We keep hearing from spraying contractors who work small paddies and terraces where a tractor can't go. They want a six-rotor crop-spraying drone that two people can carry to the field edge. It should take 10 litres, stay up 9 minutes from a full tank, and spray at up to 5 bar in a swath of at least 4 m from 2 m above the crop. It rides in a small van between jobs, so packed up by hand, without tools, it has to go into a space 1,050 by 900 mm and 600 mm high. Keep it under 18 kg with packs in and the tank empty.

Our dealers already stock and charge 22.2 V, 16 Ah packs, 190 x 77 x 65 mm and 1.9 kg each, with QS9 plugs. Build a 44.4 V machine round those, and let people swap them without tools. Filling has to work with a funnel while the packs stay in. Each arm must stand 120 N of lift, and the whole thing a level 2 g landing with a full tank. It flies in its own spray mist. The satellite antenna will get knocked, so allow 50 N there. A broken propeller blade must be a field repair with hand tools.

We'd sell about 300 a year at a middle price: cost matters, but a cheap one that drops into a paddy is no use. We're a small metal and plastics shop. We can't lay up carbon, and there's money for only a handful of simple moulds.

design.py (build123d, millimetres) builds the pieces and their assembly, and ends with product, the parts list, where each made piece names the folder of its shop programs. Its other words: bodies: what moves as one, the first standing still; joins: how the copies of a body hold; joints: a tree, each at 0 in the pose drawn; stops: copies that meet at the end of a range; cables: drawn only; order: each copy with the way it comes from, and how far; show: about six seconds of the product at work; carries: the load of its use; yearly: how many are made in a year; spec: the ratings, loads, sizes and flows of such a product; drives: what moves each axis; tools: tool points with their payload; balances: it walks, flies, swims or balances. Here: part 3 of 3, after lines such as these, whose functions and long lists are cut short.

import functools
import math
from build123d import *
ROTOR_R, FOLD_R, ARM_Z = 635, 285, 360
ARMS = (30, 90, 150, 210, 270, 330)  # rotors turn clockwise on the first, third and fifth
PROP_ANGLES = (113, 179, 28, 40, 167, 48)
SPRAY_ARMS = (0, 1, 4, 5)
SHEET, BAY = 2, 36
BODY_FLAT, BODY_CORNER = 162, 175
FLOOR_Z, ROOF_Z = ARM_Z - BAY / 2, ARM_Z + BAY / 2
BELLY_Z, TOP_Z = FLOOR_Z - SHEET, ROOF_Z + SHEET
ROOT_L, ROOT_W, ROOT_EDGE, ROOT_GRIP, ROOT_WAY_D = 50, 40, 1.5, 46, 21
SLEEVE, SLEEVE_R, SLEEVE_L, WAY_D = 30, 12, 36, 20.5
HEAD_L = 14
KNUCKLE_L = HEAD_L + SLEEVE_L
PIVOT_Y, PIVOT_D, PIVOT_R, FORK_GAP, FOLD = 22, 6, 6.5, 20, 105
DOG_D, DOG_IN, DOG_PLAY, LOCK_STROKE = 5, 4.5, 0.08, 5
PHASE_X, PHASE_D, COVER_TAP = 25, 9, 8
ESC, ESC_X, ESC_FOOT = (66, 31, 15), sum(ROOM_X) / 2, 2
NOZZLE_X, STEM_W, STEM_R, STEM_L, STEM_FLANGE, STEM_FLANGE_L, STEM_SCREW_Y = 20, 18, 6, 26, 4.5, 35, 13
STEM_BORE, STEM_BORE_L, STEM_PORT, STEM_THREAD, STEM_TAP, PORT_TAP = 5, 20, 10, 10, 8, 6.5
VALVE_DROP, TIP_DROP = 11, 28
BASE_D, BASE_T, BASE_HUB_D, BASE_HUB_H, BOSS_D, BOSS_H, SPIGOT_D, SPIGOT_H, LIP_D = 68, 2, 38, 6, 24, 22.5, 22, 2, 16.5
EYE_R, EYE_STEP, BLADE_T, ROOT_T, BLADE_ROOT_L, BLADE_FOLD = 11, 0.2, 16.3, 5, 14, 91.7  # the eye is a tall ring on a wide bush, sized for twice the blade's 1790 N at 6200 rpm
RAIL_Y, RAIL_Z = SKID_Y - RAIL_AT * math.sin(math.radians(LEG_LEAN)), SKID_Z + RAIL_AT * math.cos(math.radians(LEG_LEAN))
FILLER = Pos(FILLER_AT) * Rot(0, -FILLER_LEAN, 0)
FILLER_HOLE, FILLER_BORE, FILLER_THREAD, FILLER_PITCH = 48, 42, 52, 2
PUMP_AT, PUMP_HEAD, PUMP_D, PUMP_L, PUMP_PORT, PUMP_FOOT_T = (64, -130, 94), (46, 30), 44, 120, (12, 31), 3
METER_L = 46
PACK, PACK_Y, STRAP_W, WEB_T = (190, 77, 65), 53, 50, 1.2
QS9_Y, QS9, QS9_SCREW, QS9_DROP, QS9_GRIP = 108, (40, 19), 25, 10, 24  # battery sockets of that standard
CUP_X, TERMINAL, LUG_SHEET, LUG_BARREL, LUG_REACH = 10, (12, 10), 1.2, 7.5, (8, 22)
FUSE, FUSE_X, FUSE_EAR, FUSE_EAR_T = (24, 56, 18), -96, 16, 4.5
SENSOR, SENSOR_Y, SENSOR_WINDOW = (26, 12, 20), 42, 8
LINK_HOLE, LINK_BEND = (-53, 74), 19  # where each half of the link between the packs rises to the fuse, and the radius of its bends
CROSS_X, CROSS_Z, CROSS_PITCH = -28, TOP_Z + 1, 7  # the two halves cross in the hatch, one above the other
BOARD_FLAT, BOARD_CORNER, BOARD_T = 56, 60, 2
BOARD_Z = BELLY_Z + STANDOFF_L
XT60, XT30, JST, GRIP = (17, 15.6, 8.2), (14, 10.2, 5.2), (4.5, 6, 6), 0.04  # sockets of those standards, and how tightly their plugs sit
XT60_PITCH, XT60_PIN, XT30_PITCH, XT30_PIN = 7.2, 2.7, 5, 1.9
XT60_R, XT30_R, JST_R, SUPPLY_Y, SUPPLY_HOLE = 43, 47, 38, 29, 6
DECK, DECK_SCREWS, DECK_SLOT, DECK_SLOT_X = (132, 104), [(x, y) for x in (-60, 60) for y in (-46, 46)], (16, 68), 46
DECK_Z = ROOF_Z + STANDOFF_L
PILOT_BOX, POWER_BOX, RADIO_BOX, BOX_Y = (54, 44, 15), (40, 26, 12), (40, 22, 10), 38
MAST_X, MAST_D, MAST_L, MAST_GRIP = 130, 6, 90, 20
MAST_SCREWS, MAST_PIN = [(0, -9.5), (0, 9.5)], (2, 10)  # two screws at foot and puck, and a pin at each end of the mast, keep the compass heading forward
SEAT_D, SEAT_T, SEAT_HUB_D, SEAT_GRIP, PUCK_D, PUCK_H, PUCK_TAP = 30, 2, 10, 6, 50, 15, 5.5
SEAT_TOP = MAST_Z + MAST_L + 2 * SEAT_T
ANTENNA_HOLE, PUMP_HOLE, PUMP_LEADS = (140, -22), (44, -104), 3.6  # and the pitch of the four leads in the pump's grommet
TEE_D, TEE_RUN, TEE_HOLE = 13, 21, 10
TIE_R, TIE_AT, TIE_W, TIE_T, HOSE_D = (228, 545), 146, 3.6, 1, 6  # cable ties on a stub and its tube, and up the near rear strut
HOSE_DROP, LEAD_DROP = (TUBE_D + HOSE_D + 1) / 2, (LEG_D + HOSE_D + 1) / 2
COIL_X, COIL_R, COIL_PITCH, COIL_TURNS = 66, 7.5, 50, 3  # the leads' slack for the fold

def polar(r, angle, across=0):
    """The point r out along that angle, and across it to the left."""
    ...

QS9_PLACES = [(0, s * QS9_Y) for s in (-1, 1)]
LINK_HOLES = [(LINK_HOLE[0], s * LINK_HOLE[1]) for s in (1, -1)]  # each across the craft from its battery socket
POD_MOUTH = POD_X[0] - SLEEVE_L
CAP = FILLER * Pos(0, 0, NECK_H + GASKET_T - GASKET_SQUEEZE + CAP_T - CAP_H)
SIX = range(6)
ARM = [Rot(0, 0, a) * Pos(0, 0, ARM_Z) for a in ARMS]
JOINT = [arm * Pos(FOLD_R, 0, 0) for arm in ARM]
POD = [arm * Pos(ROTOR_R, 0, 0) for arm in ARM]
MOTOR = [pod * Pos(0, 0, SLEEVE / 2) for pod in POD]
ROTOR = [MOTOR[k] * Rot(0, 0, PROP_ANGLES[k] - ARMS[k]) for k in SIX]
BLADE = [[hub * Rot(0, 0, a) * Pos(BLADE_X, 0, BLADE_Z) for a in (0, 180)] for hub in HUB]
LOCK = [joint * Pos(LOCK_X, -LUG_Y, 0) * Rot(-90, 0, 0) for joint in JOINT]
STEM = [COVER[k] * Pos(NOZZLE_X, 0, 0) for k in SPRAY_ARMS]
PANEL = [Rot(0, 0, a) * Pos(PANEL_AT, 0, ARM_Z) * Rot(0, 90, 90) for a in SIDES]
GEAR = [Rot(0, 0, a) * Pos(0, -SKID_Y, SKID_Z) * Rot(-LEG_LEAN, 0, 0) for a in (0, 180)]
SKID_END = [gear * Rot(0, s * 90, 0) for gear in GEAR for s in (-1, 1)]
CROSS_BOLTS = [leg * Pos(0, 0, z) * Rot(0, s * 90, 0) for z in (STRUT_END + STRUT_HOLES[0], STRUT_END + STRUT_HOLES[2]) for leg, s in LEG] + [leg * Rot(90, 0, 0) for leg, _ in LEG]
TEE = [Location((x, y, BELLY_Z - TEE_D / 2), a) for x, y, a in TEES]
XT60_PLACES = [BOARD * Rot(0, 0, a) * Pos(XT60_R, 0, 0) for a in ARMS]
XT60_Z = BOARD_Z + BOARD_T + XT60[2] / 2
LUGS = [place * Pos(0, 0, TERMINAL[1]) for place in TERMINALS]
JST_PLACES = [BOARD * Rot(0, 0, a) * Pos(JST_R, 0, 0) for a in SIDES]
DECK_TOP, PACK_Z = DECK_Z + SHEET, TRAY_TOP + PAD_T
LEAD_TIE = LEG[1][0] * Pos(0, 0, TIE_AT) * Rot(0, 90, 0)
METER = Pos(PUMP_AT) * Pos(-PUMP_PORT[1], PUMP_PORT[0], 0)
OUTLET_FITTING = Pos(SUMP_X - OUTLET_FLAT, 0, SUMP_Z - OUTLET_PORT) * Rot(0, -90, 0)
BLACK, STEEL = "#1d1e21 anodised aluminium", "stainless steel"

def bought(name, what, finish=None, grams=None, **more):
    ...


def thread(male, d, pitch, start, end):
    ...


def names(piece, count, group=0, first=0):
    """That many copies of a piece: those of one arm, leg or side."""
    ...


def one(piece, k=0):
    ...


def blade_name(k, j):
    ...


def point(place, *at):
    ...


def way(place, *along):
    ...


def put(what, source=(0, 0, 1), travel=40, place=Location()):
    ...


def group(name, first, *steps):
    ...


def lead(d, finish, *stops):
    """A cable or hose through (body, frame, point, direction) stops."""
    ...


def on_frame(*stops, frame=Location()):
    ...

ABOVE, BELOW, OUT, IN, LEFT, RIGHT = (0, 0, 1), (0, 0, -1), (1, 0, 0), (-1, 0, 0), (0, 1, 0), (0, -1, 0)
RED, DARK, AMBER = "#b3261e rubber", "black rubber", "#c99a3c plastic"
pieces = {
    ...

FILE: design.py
    **bought("Flow meter", "turbine flow meter 5 V, 0.3 to 6 l/min, 8 mm", "white plastic", 30), **bought("Strainer", "filler strainer basket 45 x 45, 50 mesh", "white plastic", 9, material="PP"),
    **bought("Battery", "lithium polymer battery pack 6S 22.2 V 16 Ah 25C with protection and thermistor", "#6e2027 plastic", 1900),
    **bought("Battery strap", "hook-and-loop strap 50 x 600", "black fabric", 25, material="fabric", flexible=True),
    **bought("Battery socket", "QS9 panel socket 160 A, 380 A for 10 s", "black plastic", 30, threads=[thread(False, 3, 0.5, [s * QS9_SCREW, 0, 0], [s * QS9_SCREW, 0, 4]) for s in (-1, 1)]),
    **bought("Battery plug", "QS9 anti-spark plug 160 A, 380 A for 10 s", "black plastic", 30), **bought("Arm socket", "XT60PW-F socket 60 A", "yellow plastic", 4), **bought("Arm plug", "XT60 plug 60 A", "yellow plastic", 4),
    **bought("Supply socket", "XT30PW-F socket 15 A", "yellow plastic", 1.5), **bought("Supply plug", "XT30 plug 15 A", "yellow plastic", 1.5),
    **bought("Light socket", "JST PH socket, 2 pins", "white plastic", 0.2), **bought("Light plug", "JST PH plug, 2 pins", "white plastic", 0.2),
    **bought("Side light", "snap-in amber LED marker light 12 V 0.5 W", "#d9a55a plastic", 5),
    **bought("Flight controller", "crop sprayer flight controller 5 V with inertial sensor and barometer, in an IP67 case with sealed plugs and a breathing membrane", "#3a3d42 plastic", 65),
    **bought("Power module", "power module 60 V to 5 V 3 A with voltage sensing, in an IP67 case with sealed leads", "black plastic", 30), **bought("Receiver", "radio receiver 2.4 GHz 5 V, in an IP67 case with sealed leads", "black plastic", 15),
    **bought("Antenna", "GNSS antenna with compass 5 V, 50 mm", "white plastic", 35, threads=[thread(False, 3, 0.5, [*at, 0], [*at, PUCK_TAP]) for at in MAST_SCREWS]),
    **bought("Grommet", "split grommet for a 14 mm hole and a 6 mm lead", DARK, 1, material="rubber EPDM"), **bought("Pump grommet", "split grommet for a 14 mm hole and four 2 mm leads", DARK, 1, material="rubber EPDM"),
    **bought("Antenna grommet", "split grommet for a 14 mm hole and a 3 mm lead", DARK, 1, material="rubber EPDM"),
    **bought("Current sensor", "split-core Hall current sensor 5 V, 400 A", "black plastic", 15), **bought("Terminal boot", "silicone boot for an M6 terminal and its lug", DARK, 2, material="silicone"),
    **bought("Stub tie", "cable tie 3.6 x 140, natural", "white plastic", 0.5, material="PA6", flexible=True), **bought("Hose tie", "cable tie 3.6 x 140, black", "black plastic", 0.5, material="PA6", flexible=True),
    **bought("Lead tie", "cable tie 3.6 x 100, natural", "white plastic", 0.4, material="PA6", flexible=True),
    **bought("Tank washer", "ISO7089 M6", STEEL), **bought("Terminal screw", "ISO4762 M6x8", STEEL), **bought("Fuse screw", "ISO4762 M3x8", STEEL), **bought("Fuse nut", "CLINCH M3", STEEL),
    **bought("Main fuse", "MIDI fuse 200 A 58 V in a covered holder", "black plastic", 35), **bought("Arm fuse", "surface-mount fuse 80 A 75 V DC", "white plastic", 1), **bought("Cable lug", "crimp lug M6 for 8 AWG", "copper", 3),
    **bought("Power terminal", "solder terminal M6, 250 A", "brass", 8, threads=[thread(False, 6, 1, [0, 0, TERMINAL[1]], [0, 0, 1.5])]),
    **bought("Vent valve", "duckbill vent valve for a 6 mm hole", DARK, 0.4, material="rubber FKM"),
    **bought("Skid plug", "rubber end plug for 16 x 1.5 tube", DARK, 4, material="rubber EPDM"),
}

# Every screw in a metal thread, and each lock's body, is set with threadlocker; the lists have no word for it
# The power board is lacquered once its parts are soldered, with the contacts masked; the lists have no word for that either
# An arm comes with its leads and their plugs, which are pushed through the stub and seated through the upper plate's hatch as the arm is offered up; the lists take the plug first
# Each motor is levelled before its clamps are drawn tight; blades are paired by weight and each rotor is balanced with putty in its bell; the lists have no word for either
# Each shaft is pressed into its bare bell, and the bearings into the base by their outer rings; the shaft then slides through the inner rings, which turn with it between clip and preload spring
# As an arm swings out, its lock's pin rides up the greased ramp and springs home when the arm is straight; over the last degrees its knob stands 4 further out. A folded arm stays by the friction of its pivot. Each arm passes its neighbour's place, so they are folded by turns or together.
bodies, joints, stops, drives, joins, cables = {"frame": []}, [], [], [], [], []
STOW = [(ARMS[k] + 90 - PROP_ANGLES[k]) * (1 if k % 2 else -1) % 360 for k in SIX]  # turns a hub across its arm


def stowed(k):
    """An arm that is ready to fold: unlocked, with both blades laid back along it."""
    return {f"lock {k + 1}": LOCK_STROKE, f"rotor {k + 1}": STOW[k], f"blade {k + 1}a": 90, f"blade {k + 1}b": -90}

for k in SIX:
    n, spray = k + 1, [SPRAY_ARMS.index(k)] if k in SPRAY_ARMS else []
    bodies[f"arm {n}"] = [*[one(p, k) for p in ("Outer knuckle", "Lock body", "Arm tube", "Motor mount", "Mount cover", "Speed controller", "Motor base", "Stator", "Bearing spacer")],
                          names("Lead bush", 2, k)[1], *names("Locating screw", 3, k)[1:], *names("Clamp screw", 4, k), *names("Cover screw", 4, k), *names("Motor screw", 4, k), *names("Bearing outer ring", 2, k),
                          *[c for s in spray for c in (*[one(p, s) for p in ("Nozzle stem", "Nozzle fitting", "Nozzle body", "Nozzle cap", "Hose tie")], *names("Stem nut", 2, s), *names("Stem screw", 2, s))]]
    bodies[f"lock {n}"] = [one("Lock pin", k)]
    bodies[f"rotor {n}"] = [*[one(p, k) for p in ("Motor bell", "Magnet ring", "Motor shaft", "Rotor spacer", "Preload spring", "Shaft clip", "Hub yoke", "Hub strap")],
                            *names("Bearing inner ring", 2, k), *names("Hub screw", 2, k), *names("Blade screw", 2, k), *names("Blade bush", 2, k), *names("Blade spring", 2, k), *names("Blade washer", 4, k)]
    joints += [
        {"name": f"fold {n}", "type": "hinge", "on": "frame", "moves": f"arm {n}", "at": point(JOINT[k], 0, PIVOT_Y, 0), "axis": [0, 0, 1], "range": [0, FOLD],
         "holds_by": [one("Lock pin", k), one("Inner knuckle", k)], "after": {**stowed(k), **stowed((k + 1) % 6), f"fold {(k + 1) % 6 + 1}": 45}},
        {"name": f"lock {n}", "type": "slide", "on": f"arm {n}", "moves": f"lock {n}", "at": point(LOCK[k], 0, 0, 0), "axis": way(LOCK[k], 0, 0, -1), "range": [0, LOCK_STROKE], "holds_by": [one("Lock body", k), one("Lock pin", k)]},
        {"name": f"rotor {n}", "type": "hinge", "on": f"arm {n}", "moves": f"rotor {n}", "at": point(MOTOR[k], 0, 0, 0), "axis": [0, 0, 1 if k % 2 else -1]}]
    stops += [{"joint": f"fold {n}", "at": at, "between": [one("Outer knuckle", k), one("Inner knuckle", k)]} for at in (0, FOLD)]
    stops += [{"joint": f"lock {n}", "at": at, "between": [one("Lock pin", k), one("Lock body", k)]} for at in (0, LOCK_STROKE)]
    drives.append({"joint": f"rotor {n}", "by": [one("Stator", k), one("Magnet ring", k)], "rated": 1.7, "peak": 3.7, "speed": 37200, "brake": False})
    for j, side in enumerate("ab"):
        bodies[f"blade {n}{side}"] = [blade_name(k, j)]
        joints.append({"name": f"blade {n}{side}", "type": "hinge", "on": f"rotor {n}", "moves": f"blade {n}{side}", "at": point(BLADE[k][j], 0, 0, 0), "axis": [0, 0, 1], "range": [-BLADE_FOLD, BLADE_FOLD],
                       "holds_by": [names("Blade washer", 4, k)[2 + j], blade_name(k, j)]})
        stops += [{"joint": f"blade {n}{side}", "at": at, "between": [blade_name(k, j), one("Hub yoke", k)]} for at in (-BLADE_FOLD, BLADE_FOLD)]
    joins += [[one(a, k), one(b, k), how] for a, b, how in (
        ("Arm stub", "Root socket", "glue"), ("Arm stub", "Inner knuckle", "glue"), ("Arm tube", "Outer knuckle", "clamp"), ("Arm tube", "Motor mount", "clamp"), ("Speed controller", "Mount cover", "glue"),
        ("Stator", "Motor base", "glue"), ("Magnet ring", "Motor bell", "glue"), ("Motor shaft", "Motor bell", "press"), ("Side light", "Side panel", "snap"), ("Arm plug", "Arm socket", "press"), ("Light plug", "Light socket", "press"))]
    joins += [[c, one("Motor base", k), "press"] for c in names("Bearing outer ring", 2, k)]
    joins += [[one("Nozzle cap", s), one("Nozzle body", s), "press"] for s in spray]
    joins += [[one(tie, s), one(host, k), "tie"] for s in spray for tie, host in (("Stub tie", "Arm stub"), ("Hose tie", "Arm tube"))]
    joins += [[c, one("Mount cover", k), "press"] for s in spray for c in names("Stem nut", 2, s)]

bodies["pump rotor"], bodies["cap"] = ["Pump rotor-1"], ["Filler cap-1", "Cap gasket-1", "Vent valve-1"]
joints += [{"name": "pump", "type": "hinge", "on": "frame", "moves": "pump rotor", "at": list(PUMP_AT), "axis": [0, 1, 0]},
           {"name": "cap", "type": "screw", "on": "frame", "moves": "cap", "at": point(CAP, 0, 0, 0), "axis": way(CAP, *ABOVE), "pitch": FILLER_PITCH, "range": [0, 2520], "comes_out": True, "holds_by": ["Cap gasket-1", "Filler neck-1"]}]
drives.append({"joint": "pump", "by": ["Pump-1", "Pump rotor-1"], "rated": 0.15, "peak": 0.3, "speed": 18000, "brake": False})
joins += [[c, host, how] for group_of, host, how in (
    (["Filler neck-1", "Tank outlet-1", *names("Tank boss", 4), *names("Pump boss", 4)], "Tank-1", "weld"), (["Strainer-1"], "Filler neck-1", "rests"), (["Vent valve-1"], "Filler cap-1", "press"),
    (["Flow meter-1"], "Pump-1", "press"), (names("Tee nut", 6) + names("Standoff", 4) + ["Pump grommet-1"], "Lower plate-1", "press"), (["Canopy gasket-1", "Current sensor-1"], "Upper plate-1", "glue"),
    (names("Standoff", 4, 1) + names("Fuse nut", 2) + names("Mast nut", 2) + names("Grommet", 2) + ["Antenna grommet-1"], "Upper plate-1", "press"),
    (names("Arm socket", 6) + names("Supply socket", 2) + names("Light socket", 6) + names("Power terminal", 2) + names("Arm fuse", 6), "Power board-1", "solder"), (["Flight controller-1", "Power module-1", "Receiver-1"], "Deck-1", "glue"),
    (["Mast foot-1", "Antenna seat-1"], "Mast-1", "glue"), (names("Mast pin", 2), "Mast-1", "press"), (["Lead tie-1"], "Strut-2", "tie"), (names("Battery pad", 2) + names("Guide pad", 5), "Battery tray-1", "glue")) for c in group_of]
joins += [[one(a, s), one(b, s), how] for s in (0, 1) for a, b, how in (("Battery plug", "Battery socket", "press"), ("Supply plug", "Supply socket", "press"), ("Terminal boot", "Power terminal", "press"), ("Battery strap", "Battery", "tie"))]
joins += [[one("Battery strap", s), "Battery tray-1", "tie"] for s in (0, 1)] + [[one(p, s), one("Skid", s // 2), "press"] for p in ("Skid sleeve", "Skid plug") for s in range(4)]


def gear_steps(side):
    gear, legs = GEAR[side], (2 * side, 2 * side + 1)

    def bolted(row):
        return [step for n in legs for step in (put(one("Leg bolt", 4 * row + n), ABOVE, 35, CROSS_BOLTS[4 * row + n]), put(one("Leg nut", 4 * row + n), BELOW, 12, CROSS_BOLTS[4 * row + n]))]

    return [group(f"gear {side + 1}", one("Skid", side), *[put(one("Skid tee", n), ABOVE, 190, SKID_END[n]) for n in legs], *bolted(2),
                  *[put(one(p, n), ABOVE, travel, SKID_END[n]) for p, travel in (("Skid sleeve", 165), ("Skid plug", 20)) for n in legs],
                  put(names("Strut", 2, side), ABOVE, 40, gear), *bolted(0), put(names("Hanger", 2, side), ABOVE, 90, gear), put(one("Rail", side), RIGHT, 40, gear),
                  *[put(one("Rail screw", n), ABOVE, 40, SKID_END[n]) for n in legs]),
            put(f"@gear {side + 1}", (0, 2 * side - 1, 0), 160), put(names("Tank washer", 2, side), ABOVE, 10), put(names("Tank screw", 2, side), ABOVE, 25), put(names("Leg socket", 2, side), ABOVE, 45, gear), *bolted(1)]


def stub_steps(k):
    return [group(f"stub {k + 1}", one("Inner knuckle", k), put(names("Lead bush", 2, k)[0], IN, 55, ARM[k]), put(one("Arm stub", k), IN, 45, ARM[k]), put(one("Root socket", k), IN, 55, ARM[k]),
                  put([names("Locating screw", 3, k)[0], one("Stub screw", k)], ABOVE, 12)), put(f"@stub {k + 1}")]


def arm_steps(k):
    n, spray = k + 1, [SPRAY_ARMS.index(k)] if k in SPRAY_ARMS else []
    rings = list(zip(names("Bearing outer ring", 2, k), names("Bearing inner ring", 2, k)))
    return [group(f"bell {n}", one("Motor bell", k), put(one("Motor shaft", k), ABOVE, 45), put(one("Magnet ring", k), BELOW), put(one("Preload spring", k), BELOW), put(one("Rotor spacer", k), BELOW)),
            group(f"motor {n}", one("Motor base", k), put(list(rings[1]), BELOW), put(one("Bearing spacer", k), BELOW), put(list(rings[0]), BELOW), put(one("Stator", k)), put(f"@bell {n}"), put(one("Shaft clip", k), IN, 45, ROTOR[k])),
            group(f"cover {n}", one("Mount cover", k), *[put(names("Stem nut", 2, s), ABOVE, 10) for s in spray], put(one("Speed controller", k))),
            group(f"knuckle {n}", one("Outer knuckle", k), put(names("Lead bush", 2, k)[1], OUT, 55, ARM[k])),
            group(f"arm {n}", one("Motor mount", k), put(f"@motor {n}"), put(names("Motor screw", 4, k), BELOW), put(f"@cover {n}", BELOW), put(names("Cover screw", 4, k), BELOW, 15),
                  *[step for s in spray for step in (put(one("Nozzle stem", s), BELOW), put(names("Stem screw", 2, s), BELOW), put(one("Nozzle fitting", s), IN, 15, ARM[k]), put([one("Nozzle body", s), one("Nozzle cap", s)], BELOW))],
                  put(one("Arm tube", k), IN, 45, ARM[k]), put(f"@knuckle {n}", IN, 45, ARM[k]), put(names("Locating screw", 3, k)[1:], ABOVE, 12), put(names("Clamp screw", 4, k), ABOVE, 25)),
            {"put": [one("Arm plug", k)], "path": [[*polar(20, ARMS[k]), 0], [0, 0, ARM_Z - XT60_Z], [*polar(FOLD_R - XT60_R, ARMS[k]), 0]]},
            put(f"@arm {n}", OUT, 40, ARM[k]), put(one("Pivot pin", k)), put(one("Pivot spring", k), BELOW, 12), put(one("Pivot washer", k), BELOW, 12), put(one("Pivot clip", k), LEFT, 20, ARM[k]),
            put([one("Lock body", k), one("Lock pin", k)], RIGHT, 25, ARM[k])]


order = [
    {"put": ["Tank-1"]}, put("Filler neck-1", place=FILLER), put("Tank outlet-1", BELOW),
    *[put([one(f"{host} boss", n), one(f"{host} insert", n)], side, 20) for host, side in (("Tank", ABOVE), ("Pump", BELOW)) for n in range(4)], put("Outlet fitting-1", IN, 15),
    put(["Pump-1", "Pump rotor-1"], BELOW, 80), put(names("Pump screw", 4), BELOW, 60), put("Flow meter-1", IN, 20), put("Battery tray-1"), put(names("Battery pad", 2)), put(names("Guide pad", 5)), *gear_steps(0), *gear_steps(1),
    group("belly", "Lower plate-1", put(names("Standoff", 4), BELOW, 20), put(names("Tee nut", 6), ABOVE, 10), put(["Main tee-1", *names("Branch tee", 2)], BELOW), put(names("Tee screw", 6), BELOW, 20),
          put(names("Battery socket", 2)), put(names("Battery socket screw", 4), BELOW, 20), *[step for k in SIX for step in stub_steps(k)], put(names("Root screw", 24), BELOW, 20)),
    put("@belly", ABOVE, 60), put(names("Socket screw", 4), ABOVE, 50), put(names("Leg post", 4)),
    group("board", "Power board-1", put(names("Arm socket", 6) + names("Arm fuse", 6) + names("Supply socket", 2) + names("Light socket", 6) + names("Power terminal", 2), ABOVE, 15)), put("@board"), put(names("Deck screw", 4), ABOVE, 30),
    put(names("Cable lug", 2), ABOVE, 15), put(names("Terminal screw", 2), ABOVE, 20), put(names("Terminal boot", 2), ABOVE, 25),
    put("Supply plug-1", OUT, 12), put("Pump grommet-1", ABOVE, 10), put("Supply plug-2", IN, 12), put(names("Light plug", 6), ABOVE, 15),
    put(names("Side panel", 6), ABOVE, 45), *[put(one("Side light", k), ABOVE, 20, PANEL[k]) for k in SIX],
    group("roof", "Upper plate-1", put(names("Standoff", 4, 1), BELOW, 20), put(names("Fuse nut", 2) + names("Mast nut", 2), BELOW, 10),
          put("Main fuse-1"), put(names("Fuse screw", 2), ABOVE, 30), put("Mast foot-1"), put(names("Mast screw", 2), ABOVE, 40)), put("@roof"),
    put(names("Root screw", 24, 1), ABOVE, 20), put(names("Post screw", 4), ABOVE, 55), put(names("Grommet", 2), ABOVE, 10), put("Current sensor-1"), *[step for k in SIX for step in arm_steps(k)],
    put("Deck-1"), put(names("Deck screw", 4, 1), ABOVE, 20), put(["Flight controller-1", "Power module-1", "Receiver-1"]), put("Canopy gasket-1"), put("Canopy-1", ABOVE, 70), put(names("Canopy screw", 6), ABOVE, 60),
    put("Mast-1"), group("puck", "Antenna-1", put("Antenna seat-1", BELOW), put(names("Antenna screw", 2), BELOW, 15)), put("@puck"), put(names("Mast pin", 2), OUT, 15), put("Antenna grommet-1", ABOVE, 10),
    {"put": [*names("Stub tie", 4), *names("Hose tie", 4), "Lead tie-1"], "in_place": "tied"},
    put(names("Hub yoke", 6)), put(names("Blade bush", 12), ABOVE, 25), put(names("Blade spring", 12), ABOVE, 25), put([c for k in SIX for c in names("Blade washer", 4, k)[:2]], ABOVE, 25), put([blade_name(k, j) for k in SIX for j in (0, 1)]),
    put([c for k in SIX for c in names("Blade washer", 4, k)[2:]], ABOVE, 15), put(names("Hub strap", 6)), put(names("Hub screw", 12) + names("Blade screw", 12), ABOVE, 35),
    put("Strainer-1", ABOVE, 48, FILLER), group("cap", "Filler cap-1", put("Cap gasket-1", BELOW, 25, CAP), put("Vent valve-1", ABOVE, 15, CAP)), put("@cap", ABOVE, 20, CAP),
    put(names("Battery", 2), OUT, 280), {"put": names("Battery strap", 2), "in_place": "wound"}, put(names("Battery plug", 2), BELOW, 15),
]

# Supply: two 22.2 V packs in series give 44.4 V, 50.4 V when full, and 400 A, through two QS9 plugs and 8 AWG silicone leads to the power board's M6 terminals. Pulling a plug cuts every drive.
# It draws 80 A in hover and 150 A in a climb, under the plugs' lasting 160 A; full throttle, 245 A, is allowed for 10 s. The 200 A fuse in the link between the packs carries all of these, and opens on a short before plugs or leads overheat.
# A Hall sensor round that link gives the current to the flight controller, which holds these limits and counts the charge used. A suppressor on the board clamps surges.
# The link runs beside the main leads and crosses itself on the way to the fuse: the fields of its two loops oppose each other at the compass.
# 44.4 V to the rotors: six 80 A fuses and XT60 sockets on the power board, 12 AWG pairs through the arms to the 80 A speed controllers, three 14 AWG leads to each stator; a signal lead comes from the flight controller. No brakes or encoders.
# A rotor draws 41 A at full throttle. Its peak torque is 70 A in the phases while it speeds up, and its controller is set to draw 60 A at most through the XT60, and to hold the rotor to 6200 rpm.
# 44.4 V to the pump: 5 A fuse, XT30 socket, a pair down the near rear strut to the pump's own driver; its speed signal and the flow meter's pulses run beside it to the flight controller.
# 44.4 V to the power module: 2 A fuse and XT30 socket; its 5 V, 3 A feed the flight controller, and through that the receiver, the antenna, the current sensor and the flow meter.
# 12 V, 0.3 A from the power board's converter: six JST sockets, a pair to each side light.
PAIR, XT_PAIR = ((1, RED), (-1, DARK)), ((-1, RED), (1, DARK))  # looking out of an XT socket on the board, plus lies on the right
ESC_IN, ESC_Z = ESC_X - ESC[0] / 2, -SLEEVE / 2 + ESC_FOOT
COIL_END = 2 * COIL_X - KNUCKLE_L + COIL_PITCH * COIL_TURNS
PORT_X, PORT_Z = PILOT_BOX[0] / 2, DECK_TOP + 9
for k in SIX:
    arm = f"arm {k + 1}"

    def through_arm(y, z):
        """Straight through the stub and the fold, then in a loose coil that pays out when the arm folds."""
        start = math.degrees(math.atan2(z, y))
        coil = [(arm, JOINT[k], (COIL_X + COIL_PITCH * n / 4, *polar(COIL_R, start + 90 * n)), (COIL_PITCH, *polar(2 * math.pi * COIL_R, start + 90 * n + 90))) for n in range(1, 4 * COIL_TURNS)]
        return [*on_frame(((BODY_CORNER - ROOT_L - 3, y, z), OUT), ((FOLD_R - HEAD_L, y, z), OUT), frame=ARM[k]), (arm, JOINT[k], (HEAD_L, y, z), OUT), (arm, JOINT[k], (KNUCKLE_L, y, z), OUT),
                *coil, (arm, JOINT[k], (COIL_END, y, z), OUT), (arm, POD[k], (POD_MOUTH, y, z), OUT)]

    for s, colour in XT_PAIR:
        cables.append(lead(4, colour, ("frame", XT60_PLACES[k], (2 * XT60[0] - 4, s * XT60_PITCH / 2, XT60[2] / 2), OUT), *through_arm(3 * s, -2), (arm, POD[k], (ESC_IN, 4 * s, ESC_Z + 7), OUT)))
    end, y = (1 if k in (0, 1, 5) else -1), (11, 18, 18, -11, -18, -11)[k]
    cables.append(lead(2, "grey rubber", *on_frame(((end * PORT_X, y, PORT_Z), (end, 0, 0)), ((end * DECK_SLOT_X, y, DECK_Z - 4), BELOW)), ("frame", ARM[k], (70, -2, 14.5), OUT), *through_arm(0, 3),
                       (arm, POD[k], (ESC_IN, 0, ESC_Z + 9.5), (1, 0, -0.2))))
    for s, colour in ((-1, RED), (0, DARK), (1, "yellow rubber")):
        x, y, top = *polar(2.1, 180 - 120 * s), ESC_Z + ESC[2]
        cables.append(lead(3.5, colour, (arm, POD[k], (ESC_IN + 2, 3.7 * s, top), (1, 0, 0.6)), (arm, POD[k], (PHASE_X - 14, 3.7 * s, top + 2.5), OUT), (arm, MOTOR[k], (PHASE_X + x, y, -2), ABOVE),
                           (arm, MOTOR[k], (PHASE_X + x, y, BASE_HUB_H - 2.5), ABOVE)))
    for s, colour in PAIR:
        cables.append(lead(1.2, colour, ("frame", JST_PLACES[k], (0, s, JST[2] + 2), ABOVE), ("frame", JST_PLACES[k], (12, s, 17), OUT), ("frame", JST_PLACES[k], (80, s, 10), OUT),
                           ("frame", PANEL[k], (2 * s, 0, SHEET - 9), ABOVE)))

CUP_Z, LINK_Z = FLOOR_Z + 6, TOP_Z + FUSE[2] / 2
for s, (x, y), lug, link in zip((-1, 1), QS9_PLACES, LUGS, LINK_HOLES):
    for pole, colour in PAIR:
        z, out = PACK_Z + 30 - 4 * pole * s, x + CUP_X * pole * s
        cables.append(lead(6, colour, *on_frame(((-PACK[0] / 2, s * 85, z), IN), ((-PACK[0] / 2 - 19, s * 104, z), (0, s, 0)), ((-PACK[0] / 2, s * 123, z), OUT), ((out - 22, y + 2 * s, z), (1, -0.15 * s, 0)),
                                                ((out, y, FLOOR_Z - QS9_DROP - QS9_GRIP), ABOVE))))
    cables.append(lead(6, RED if s > 0 else DARK, *on_frame(((x + CUP_X, y, CUP_Z), ABOVE)),
                       *on_frame(*[((reach, 0, LUG_BARREL / 2), IN) for reach in (58, LUG_REACH[1] + 1, LUG_REACH[0] + 2)], frame=lug)))
    cables.append(lead(6, RED, *on_frame(((x - CUP_X, y, CUP_Z), ABOVE), ((x - CUP_X, y - s * LINK_BEND, CUP_Z + LINK_BEND), (0, -s, 0)), ((-13, s * 48, CUP_Z + LINK_BEND + 1), (0, -s, 0)),
                                         ((CROSS_X, 0, CROSS_Z - s * CROSS_PITCH / 2), (-0.3, -s, -0.1)), ((-43, -s * 57, ARM_Z - 3), (-0.7, -s, 0)), ((*link, ROOF_Z - 1), ABOVE), ((*link, TOP_Z + 1), ABOVE),
                                         ((link[0] - LINK_BEND, link[1], TOP_Z + 1 + LINK_BEND), IN), ((FUSE_X, -s * (SENSOR_Y + SENSOR[1] / 2), LINK_Z), (0, s, 0)), ((FUSE_X, -s * FUSE[1] / 2, LINK_Z), (0, s, 0)))))

XT30_END, XT30_Z = XT30_R + 2 * XT30[0] - 4, BOARD_Z + BOARD_T + XT30[2] / 2
PUMP_IN = (PUMP_AT[0] - PUMP_HEAD[0] / 2 + 4, PUMP_AT[1] + 6, PUMP_AT[2] + 17)


def down_the_strut(x, y):
    """From the grommet in the lower plate, past the rail and through the tie on the strut, to below the tank."""
    hole = [centre + math.copysign(PUMP_LEADS / 2, side) for centre, side in zip(PUMP_HOLE, (x, y))]
    return on_frame(((*hole, FLOOR_Z + 2), BELOW), ((*hole, BELLY_Z - 6), BELOW), ((38 + x, -147 + y, RAIL_Z), BELOW), ((44 + x, -178 + y, 205), (0, -0.45, -1))) + \
        on_frame(((0, y, x - LEAD_DROP), OUT), frame=LEAD_TIE) + on_frame(((44 + x, -185 + y, 122 + 1.5 * y), (0, 1, -0.3)))


for s, colour in XT_PAIR:
    cables.append(lead(2, DARK, *on_frame(((XT30_END, s * XT30_PITCH / 2, XT30_Z), OUT), ((88 + s, -18, FLOOR_Z + 7), RIGHT), ((54 + 2 * s, -92 - s, FLOOR_Z + 13), (-0.5, -0.85, 0))), *down_the_strut(1.2 * s, 1.2),
                       *on_frame(((PUMP_IN[0] + 1.2 * s, PUMP_IN[1] - 6, PUMP_IN[2] - 4), (0, 1, -0.3)))))
    cables.append(lead(2, colour, *on_frame(((-XT30_END, -s * XT30_PITCH / 2, XT30_Z), IN), ((-XT30_END - 13, -12 - 1.8 * s, ARM_Z + 3), (0, -1, 0.6)), ((-XT30_END, -22 - 1.2 * s, ROOF_Z - 7), OUT), ((-DECK_SLOT_X, -27 - 1.2 * s, DECK_Z), ABOVE), ((-POWER_BOX[0] / 2, -BOX_Y - 2 * s, DECK_TOP + 8), OUT))))
for x, y, end in ((1.2, -18, [((PUMP_IN[0] + 4, PUMP_IN[1] - 6, PUMP_IN[2] - 4), (0, 1, -0.3))]), (-1.2, -22, [((PUMP_AT[0] - PUMP_PORT[1] - METER_L / 2, PUMP_AT[1] + PUMP_PORT[0] - 13, PUMP_AT[2] + 9), LEFT)])):
    cables.append(lead(2, DARK, *on_frame(((PORT_X, y + 1, PORT_Z), OUT), ((DECK_SLOT_X + 2, y - 5, DECK_Z - 4), BELOW), ((40 + 1.5 * x, -75, ARM_Z + 12), (0, -1, -0.1))), *down_the_strut(x, -1.2), *on_frame(*end)))
cables += [
    lead(2.5, DARK, *on_frame(((POWER_BOX[0] / 2, -BOX_Y, DECK_TOP + 6), OUT), ((POWER_BOX[0] / 2 + 21, -BOX_Y + 17, DECK_TOP + 19), LEFT), ((PORT_X, -5, DECK_TOP + 12), IN))),
    lead(2, "grey rubber", *on_frame(((-RADIO_BOX[0] / 2, BOX_Y, DECK_TOP + 5), IN), ((-RADIO_BOX[0] / 2 - 20, BOX_Y - 14, DECK_TOP + 14), RIGHT), ((-PORT_X, 4, DECK_TOP + 12), OUT))),
    lead(2, "grey rubber", *on_frame(((FUSE_X + SENSOR[0] / 2, SENSOR_Y, TOP_Z + 16), OUT), ((-60, 26, DECK_TOP + 12), (1, -1, 0)), ((-PORT_X, 11, PORT_Z), OUT))),
    lead(3, DARK, *on_frame(((MAST_X - 14, -12, SEAT_TOP), BELOW), ((MAST_X - 2, -5, SEAT_TOP - 45), BELOW), ((*ANTENNA_HOLE, TOP_Z + 4), BELOW), ((*ANTENNA_HOLE, ROOF_Z - 2), BELOW), ((ANTENNA_HOLE[0] - 14, -14, ARM_Z + 4), (-1, 0.2, 0)),
                            ((66, -5, ARM_Z + 13), (-1, 0.2, 0.3)), ((DECK_SLOT_X, 3, DECK_Z - 2), (-0.2, 0, 1)), ((PORT_X, 3, PORT_Z), IN)))]

# Liquid: sump, flow meter, pump, main tee, two branch tees, four nozzles. At 5 bar the tips pass 3 l/min; the pump's bypass valve returns the rest to its inlet. The hoses hang slack under the folds.
# A nozzle's body tightens at any angle: its tip is turned in the cap's round seat until the fan lies across the skids, and the cap then clamps it on its gasket.
HOSE_Z = BELLY_Z - TEE_D / 2
cables += [
    lead(8, "#e4dfc8 plastic", ("frame", OUTLET_FITTING, (0, 0, 6), ABOVE), ("frame", OUTLET_FITTING, (0, 0, 18), ABOVE), *on_frame(((-92, -40, 62), RIGHT), ((-70, -102, 88), (0.6, -0.75, 0.3))), ("frame", METER, (-METER_L - 3, 0, 0), OUT), ("frame", METER, (8 - METER_L, 0, 0), OUT)),
    lead(8, AMBER, ("frame", Pos(PUMP_AT), (PUMP_PORT[1] - 8, PUMP_PORT[0], 0), OUT), ("frame", Pos(PUMP_AT), (PUMP_PORT[1] + 4, PUMP_PORT[0], 0), OUT), *on_frame(((152, -90, 114), (0.35, 0.9, 0.35)), ((160, -12, 187), (0, 0.25, 1)), ((156, 0, 304), ABOVE)),
         ("frame", TEE[0], (TEE_RUN + 2, 0, 0), IN), ("frame", TEE[0], (TEE_RUN - 8, 0, 0), IN))]


def port(tee, along, leaving=True):
    stops = [("frame", tee, [v * reach for v in along], [v if leaving else -v for v in along]) for reach in (TEE_RUN - 8, TEE_RUN + 1)]
    return stops if leaving else stops[::-1]


for tee, s in zip(TEE[1:], (1, -1)):
    cables.append(lead(6, AMBER, *port(TEE[0], (0, s, 0)), *port(tee, OUT, False)))
HOSE_SAG = ((22, 18), (48, 50), (22, 19), (48, 27))  # below each arm's axis, beyond the fold and half way out
for k, stem, tee, end, lane, sag in zip(SPRAY_ARMS, STEM, (TEE[1], TEE[1], TEE[2], TEE[2]), (LEFT, RIGHT, LEFT, RIGHT), (0, 1, -1, 0), HOSE_SAG):
    arm, inlet = f"arm {k + 1}", -STEM_W / 2
    start = on_frame(((48, 114 * lane, HOSE_Z), IN), ((24, 126 * lane, HOSE_Z), (-0.7, 0.7 * lane, 0))) if lane else []
    cables.append(lead(HOSE_D, AMBER, *port(tee, end), *start, ("frame", ARM[k], (BODY_CORNER + (8 if lane else 25), 0 if lane else 6 * end[1], -26), (1, 0 if lane else -0.45 * end[1], 0.2)), ("frame", ARM[k], (TIE_R[0], 0, -HOSE_DROP), (1, 0, -0.15)), ("frame", ARM[k], (TIE_R[0] + 22, 0, -22), (1, 0, -0.2)),
                       *[(arm, ARM[k], (FOLD_R + r, 0, -drop), OUT) for r, drop in zip((65, 155), sag)], (arm, ARM[k], (TIE_R[1], 0, -HOSE_DROP), OUT),
                       (arm, stem, (inlet - 55, 0, 4 - STEM_PORT), (1, 0, -0.15)), (arm, stem, (inlet - 20, 0, -STEM_PORT), OUT), (arm, stem, (inlet - 6, 0, -STEM_PORT), OUT)))

SPIN = 5 * 360
product = {
    "name": "Six-rotor crop-spraying drone, 10 litres", "yearly": 300, "pieces": pieces, "bodies": bodies, "joins": joins, "joints": joints, "stops": stops, "drives": drives, "cables": cables, "order": order,
    "tools": [{"on": "Tank-1", "at": [0, 0, 180], "payload_kg": 10}], "balances": True,
    "carries": [{"on": ["Tank-1"], "newtons": 100}],
    "show": [
        {"move": {**{f"rotor {k + 1}": SPIN + STOW[k] for k in SIX}, "pump": SPIN}, "seconds": 3, "steady": True},
        {"move": {joint: value for k in SIX for joint, value in stowed(k).items() if not joint.startswith("rotor")}, "seconds": 1},
        {"move": {f"fold {k + 1}": FOLD for k in SIX}, "seconds": 1.2},
        {"move": {f"fold {k + 1}": 0 for k in SIX}, "seconds": 1},
        {"move": {joint: 0 for k in SIX for joint in stowed(k) if not joint.startswith("rotor")}, "seconds": 0.8}],
    "spec": {"grams": 14500, "volts": 44.4, "watts": 3600, "run_hours": 0.15,
             "loads": [{"on": "Motor base-2", "newtons": 120, "way": list(ABOVE), "at": point(MOTOR[1], 0, 0, 0)}, {"in": "Nozzle stem-1", "bar": 6}],
             "flows": [{"of": "water", "bar": 0, "in": point(FILLER, 0, 0, 0), "out": point(OUTLET_FITTING, 0, 0, 2), "bore": 4},
                       *[{"of": "water", "bar": 4, "in": point(stem, -STEM_W / 2 - 2, 0, -STEM_PORT), "out": point(stem, 0, 0, -STEM_L - TIP_DROP - 14), "bore": 1} for stem in STEM]]},
}
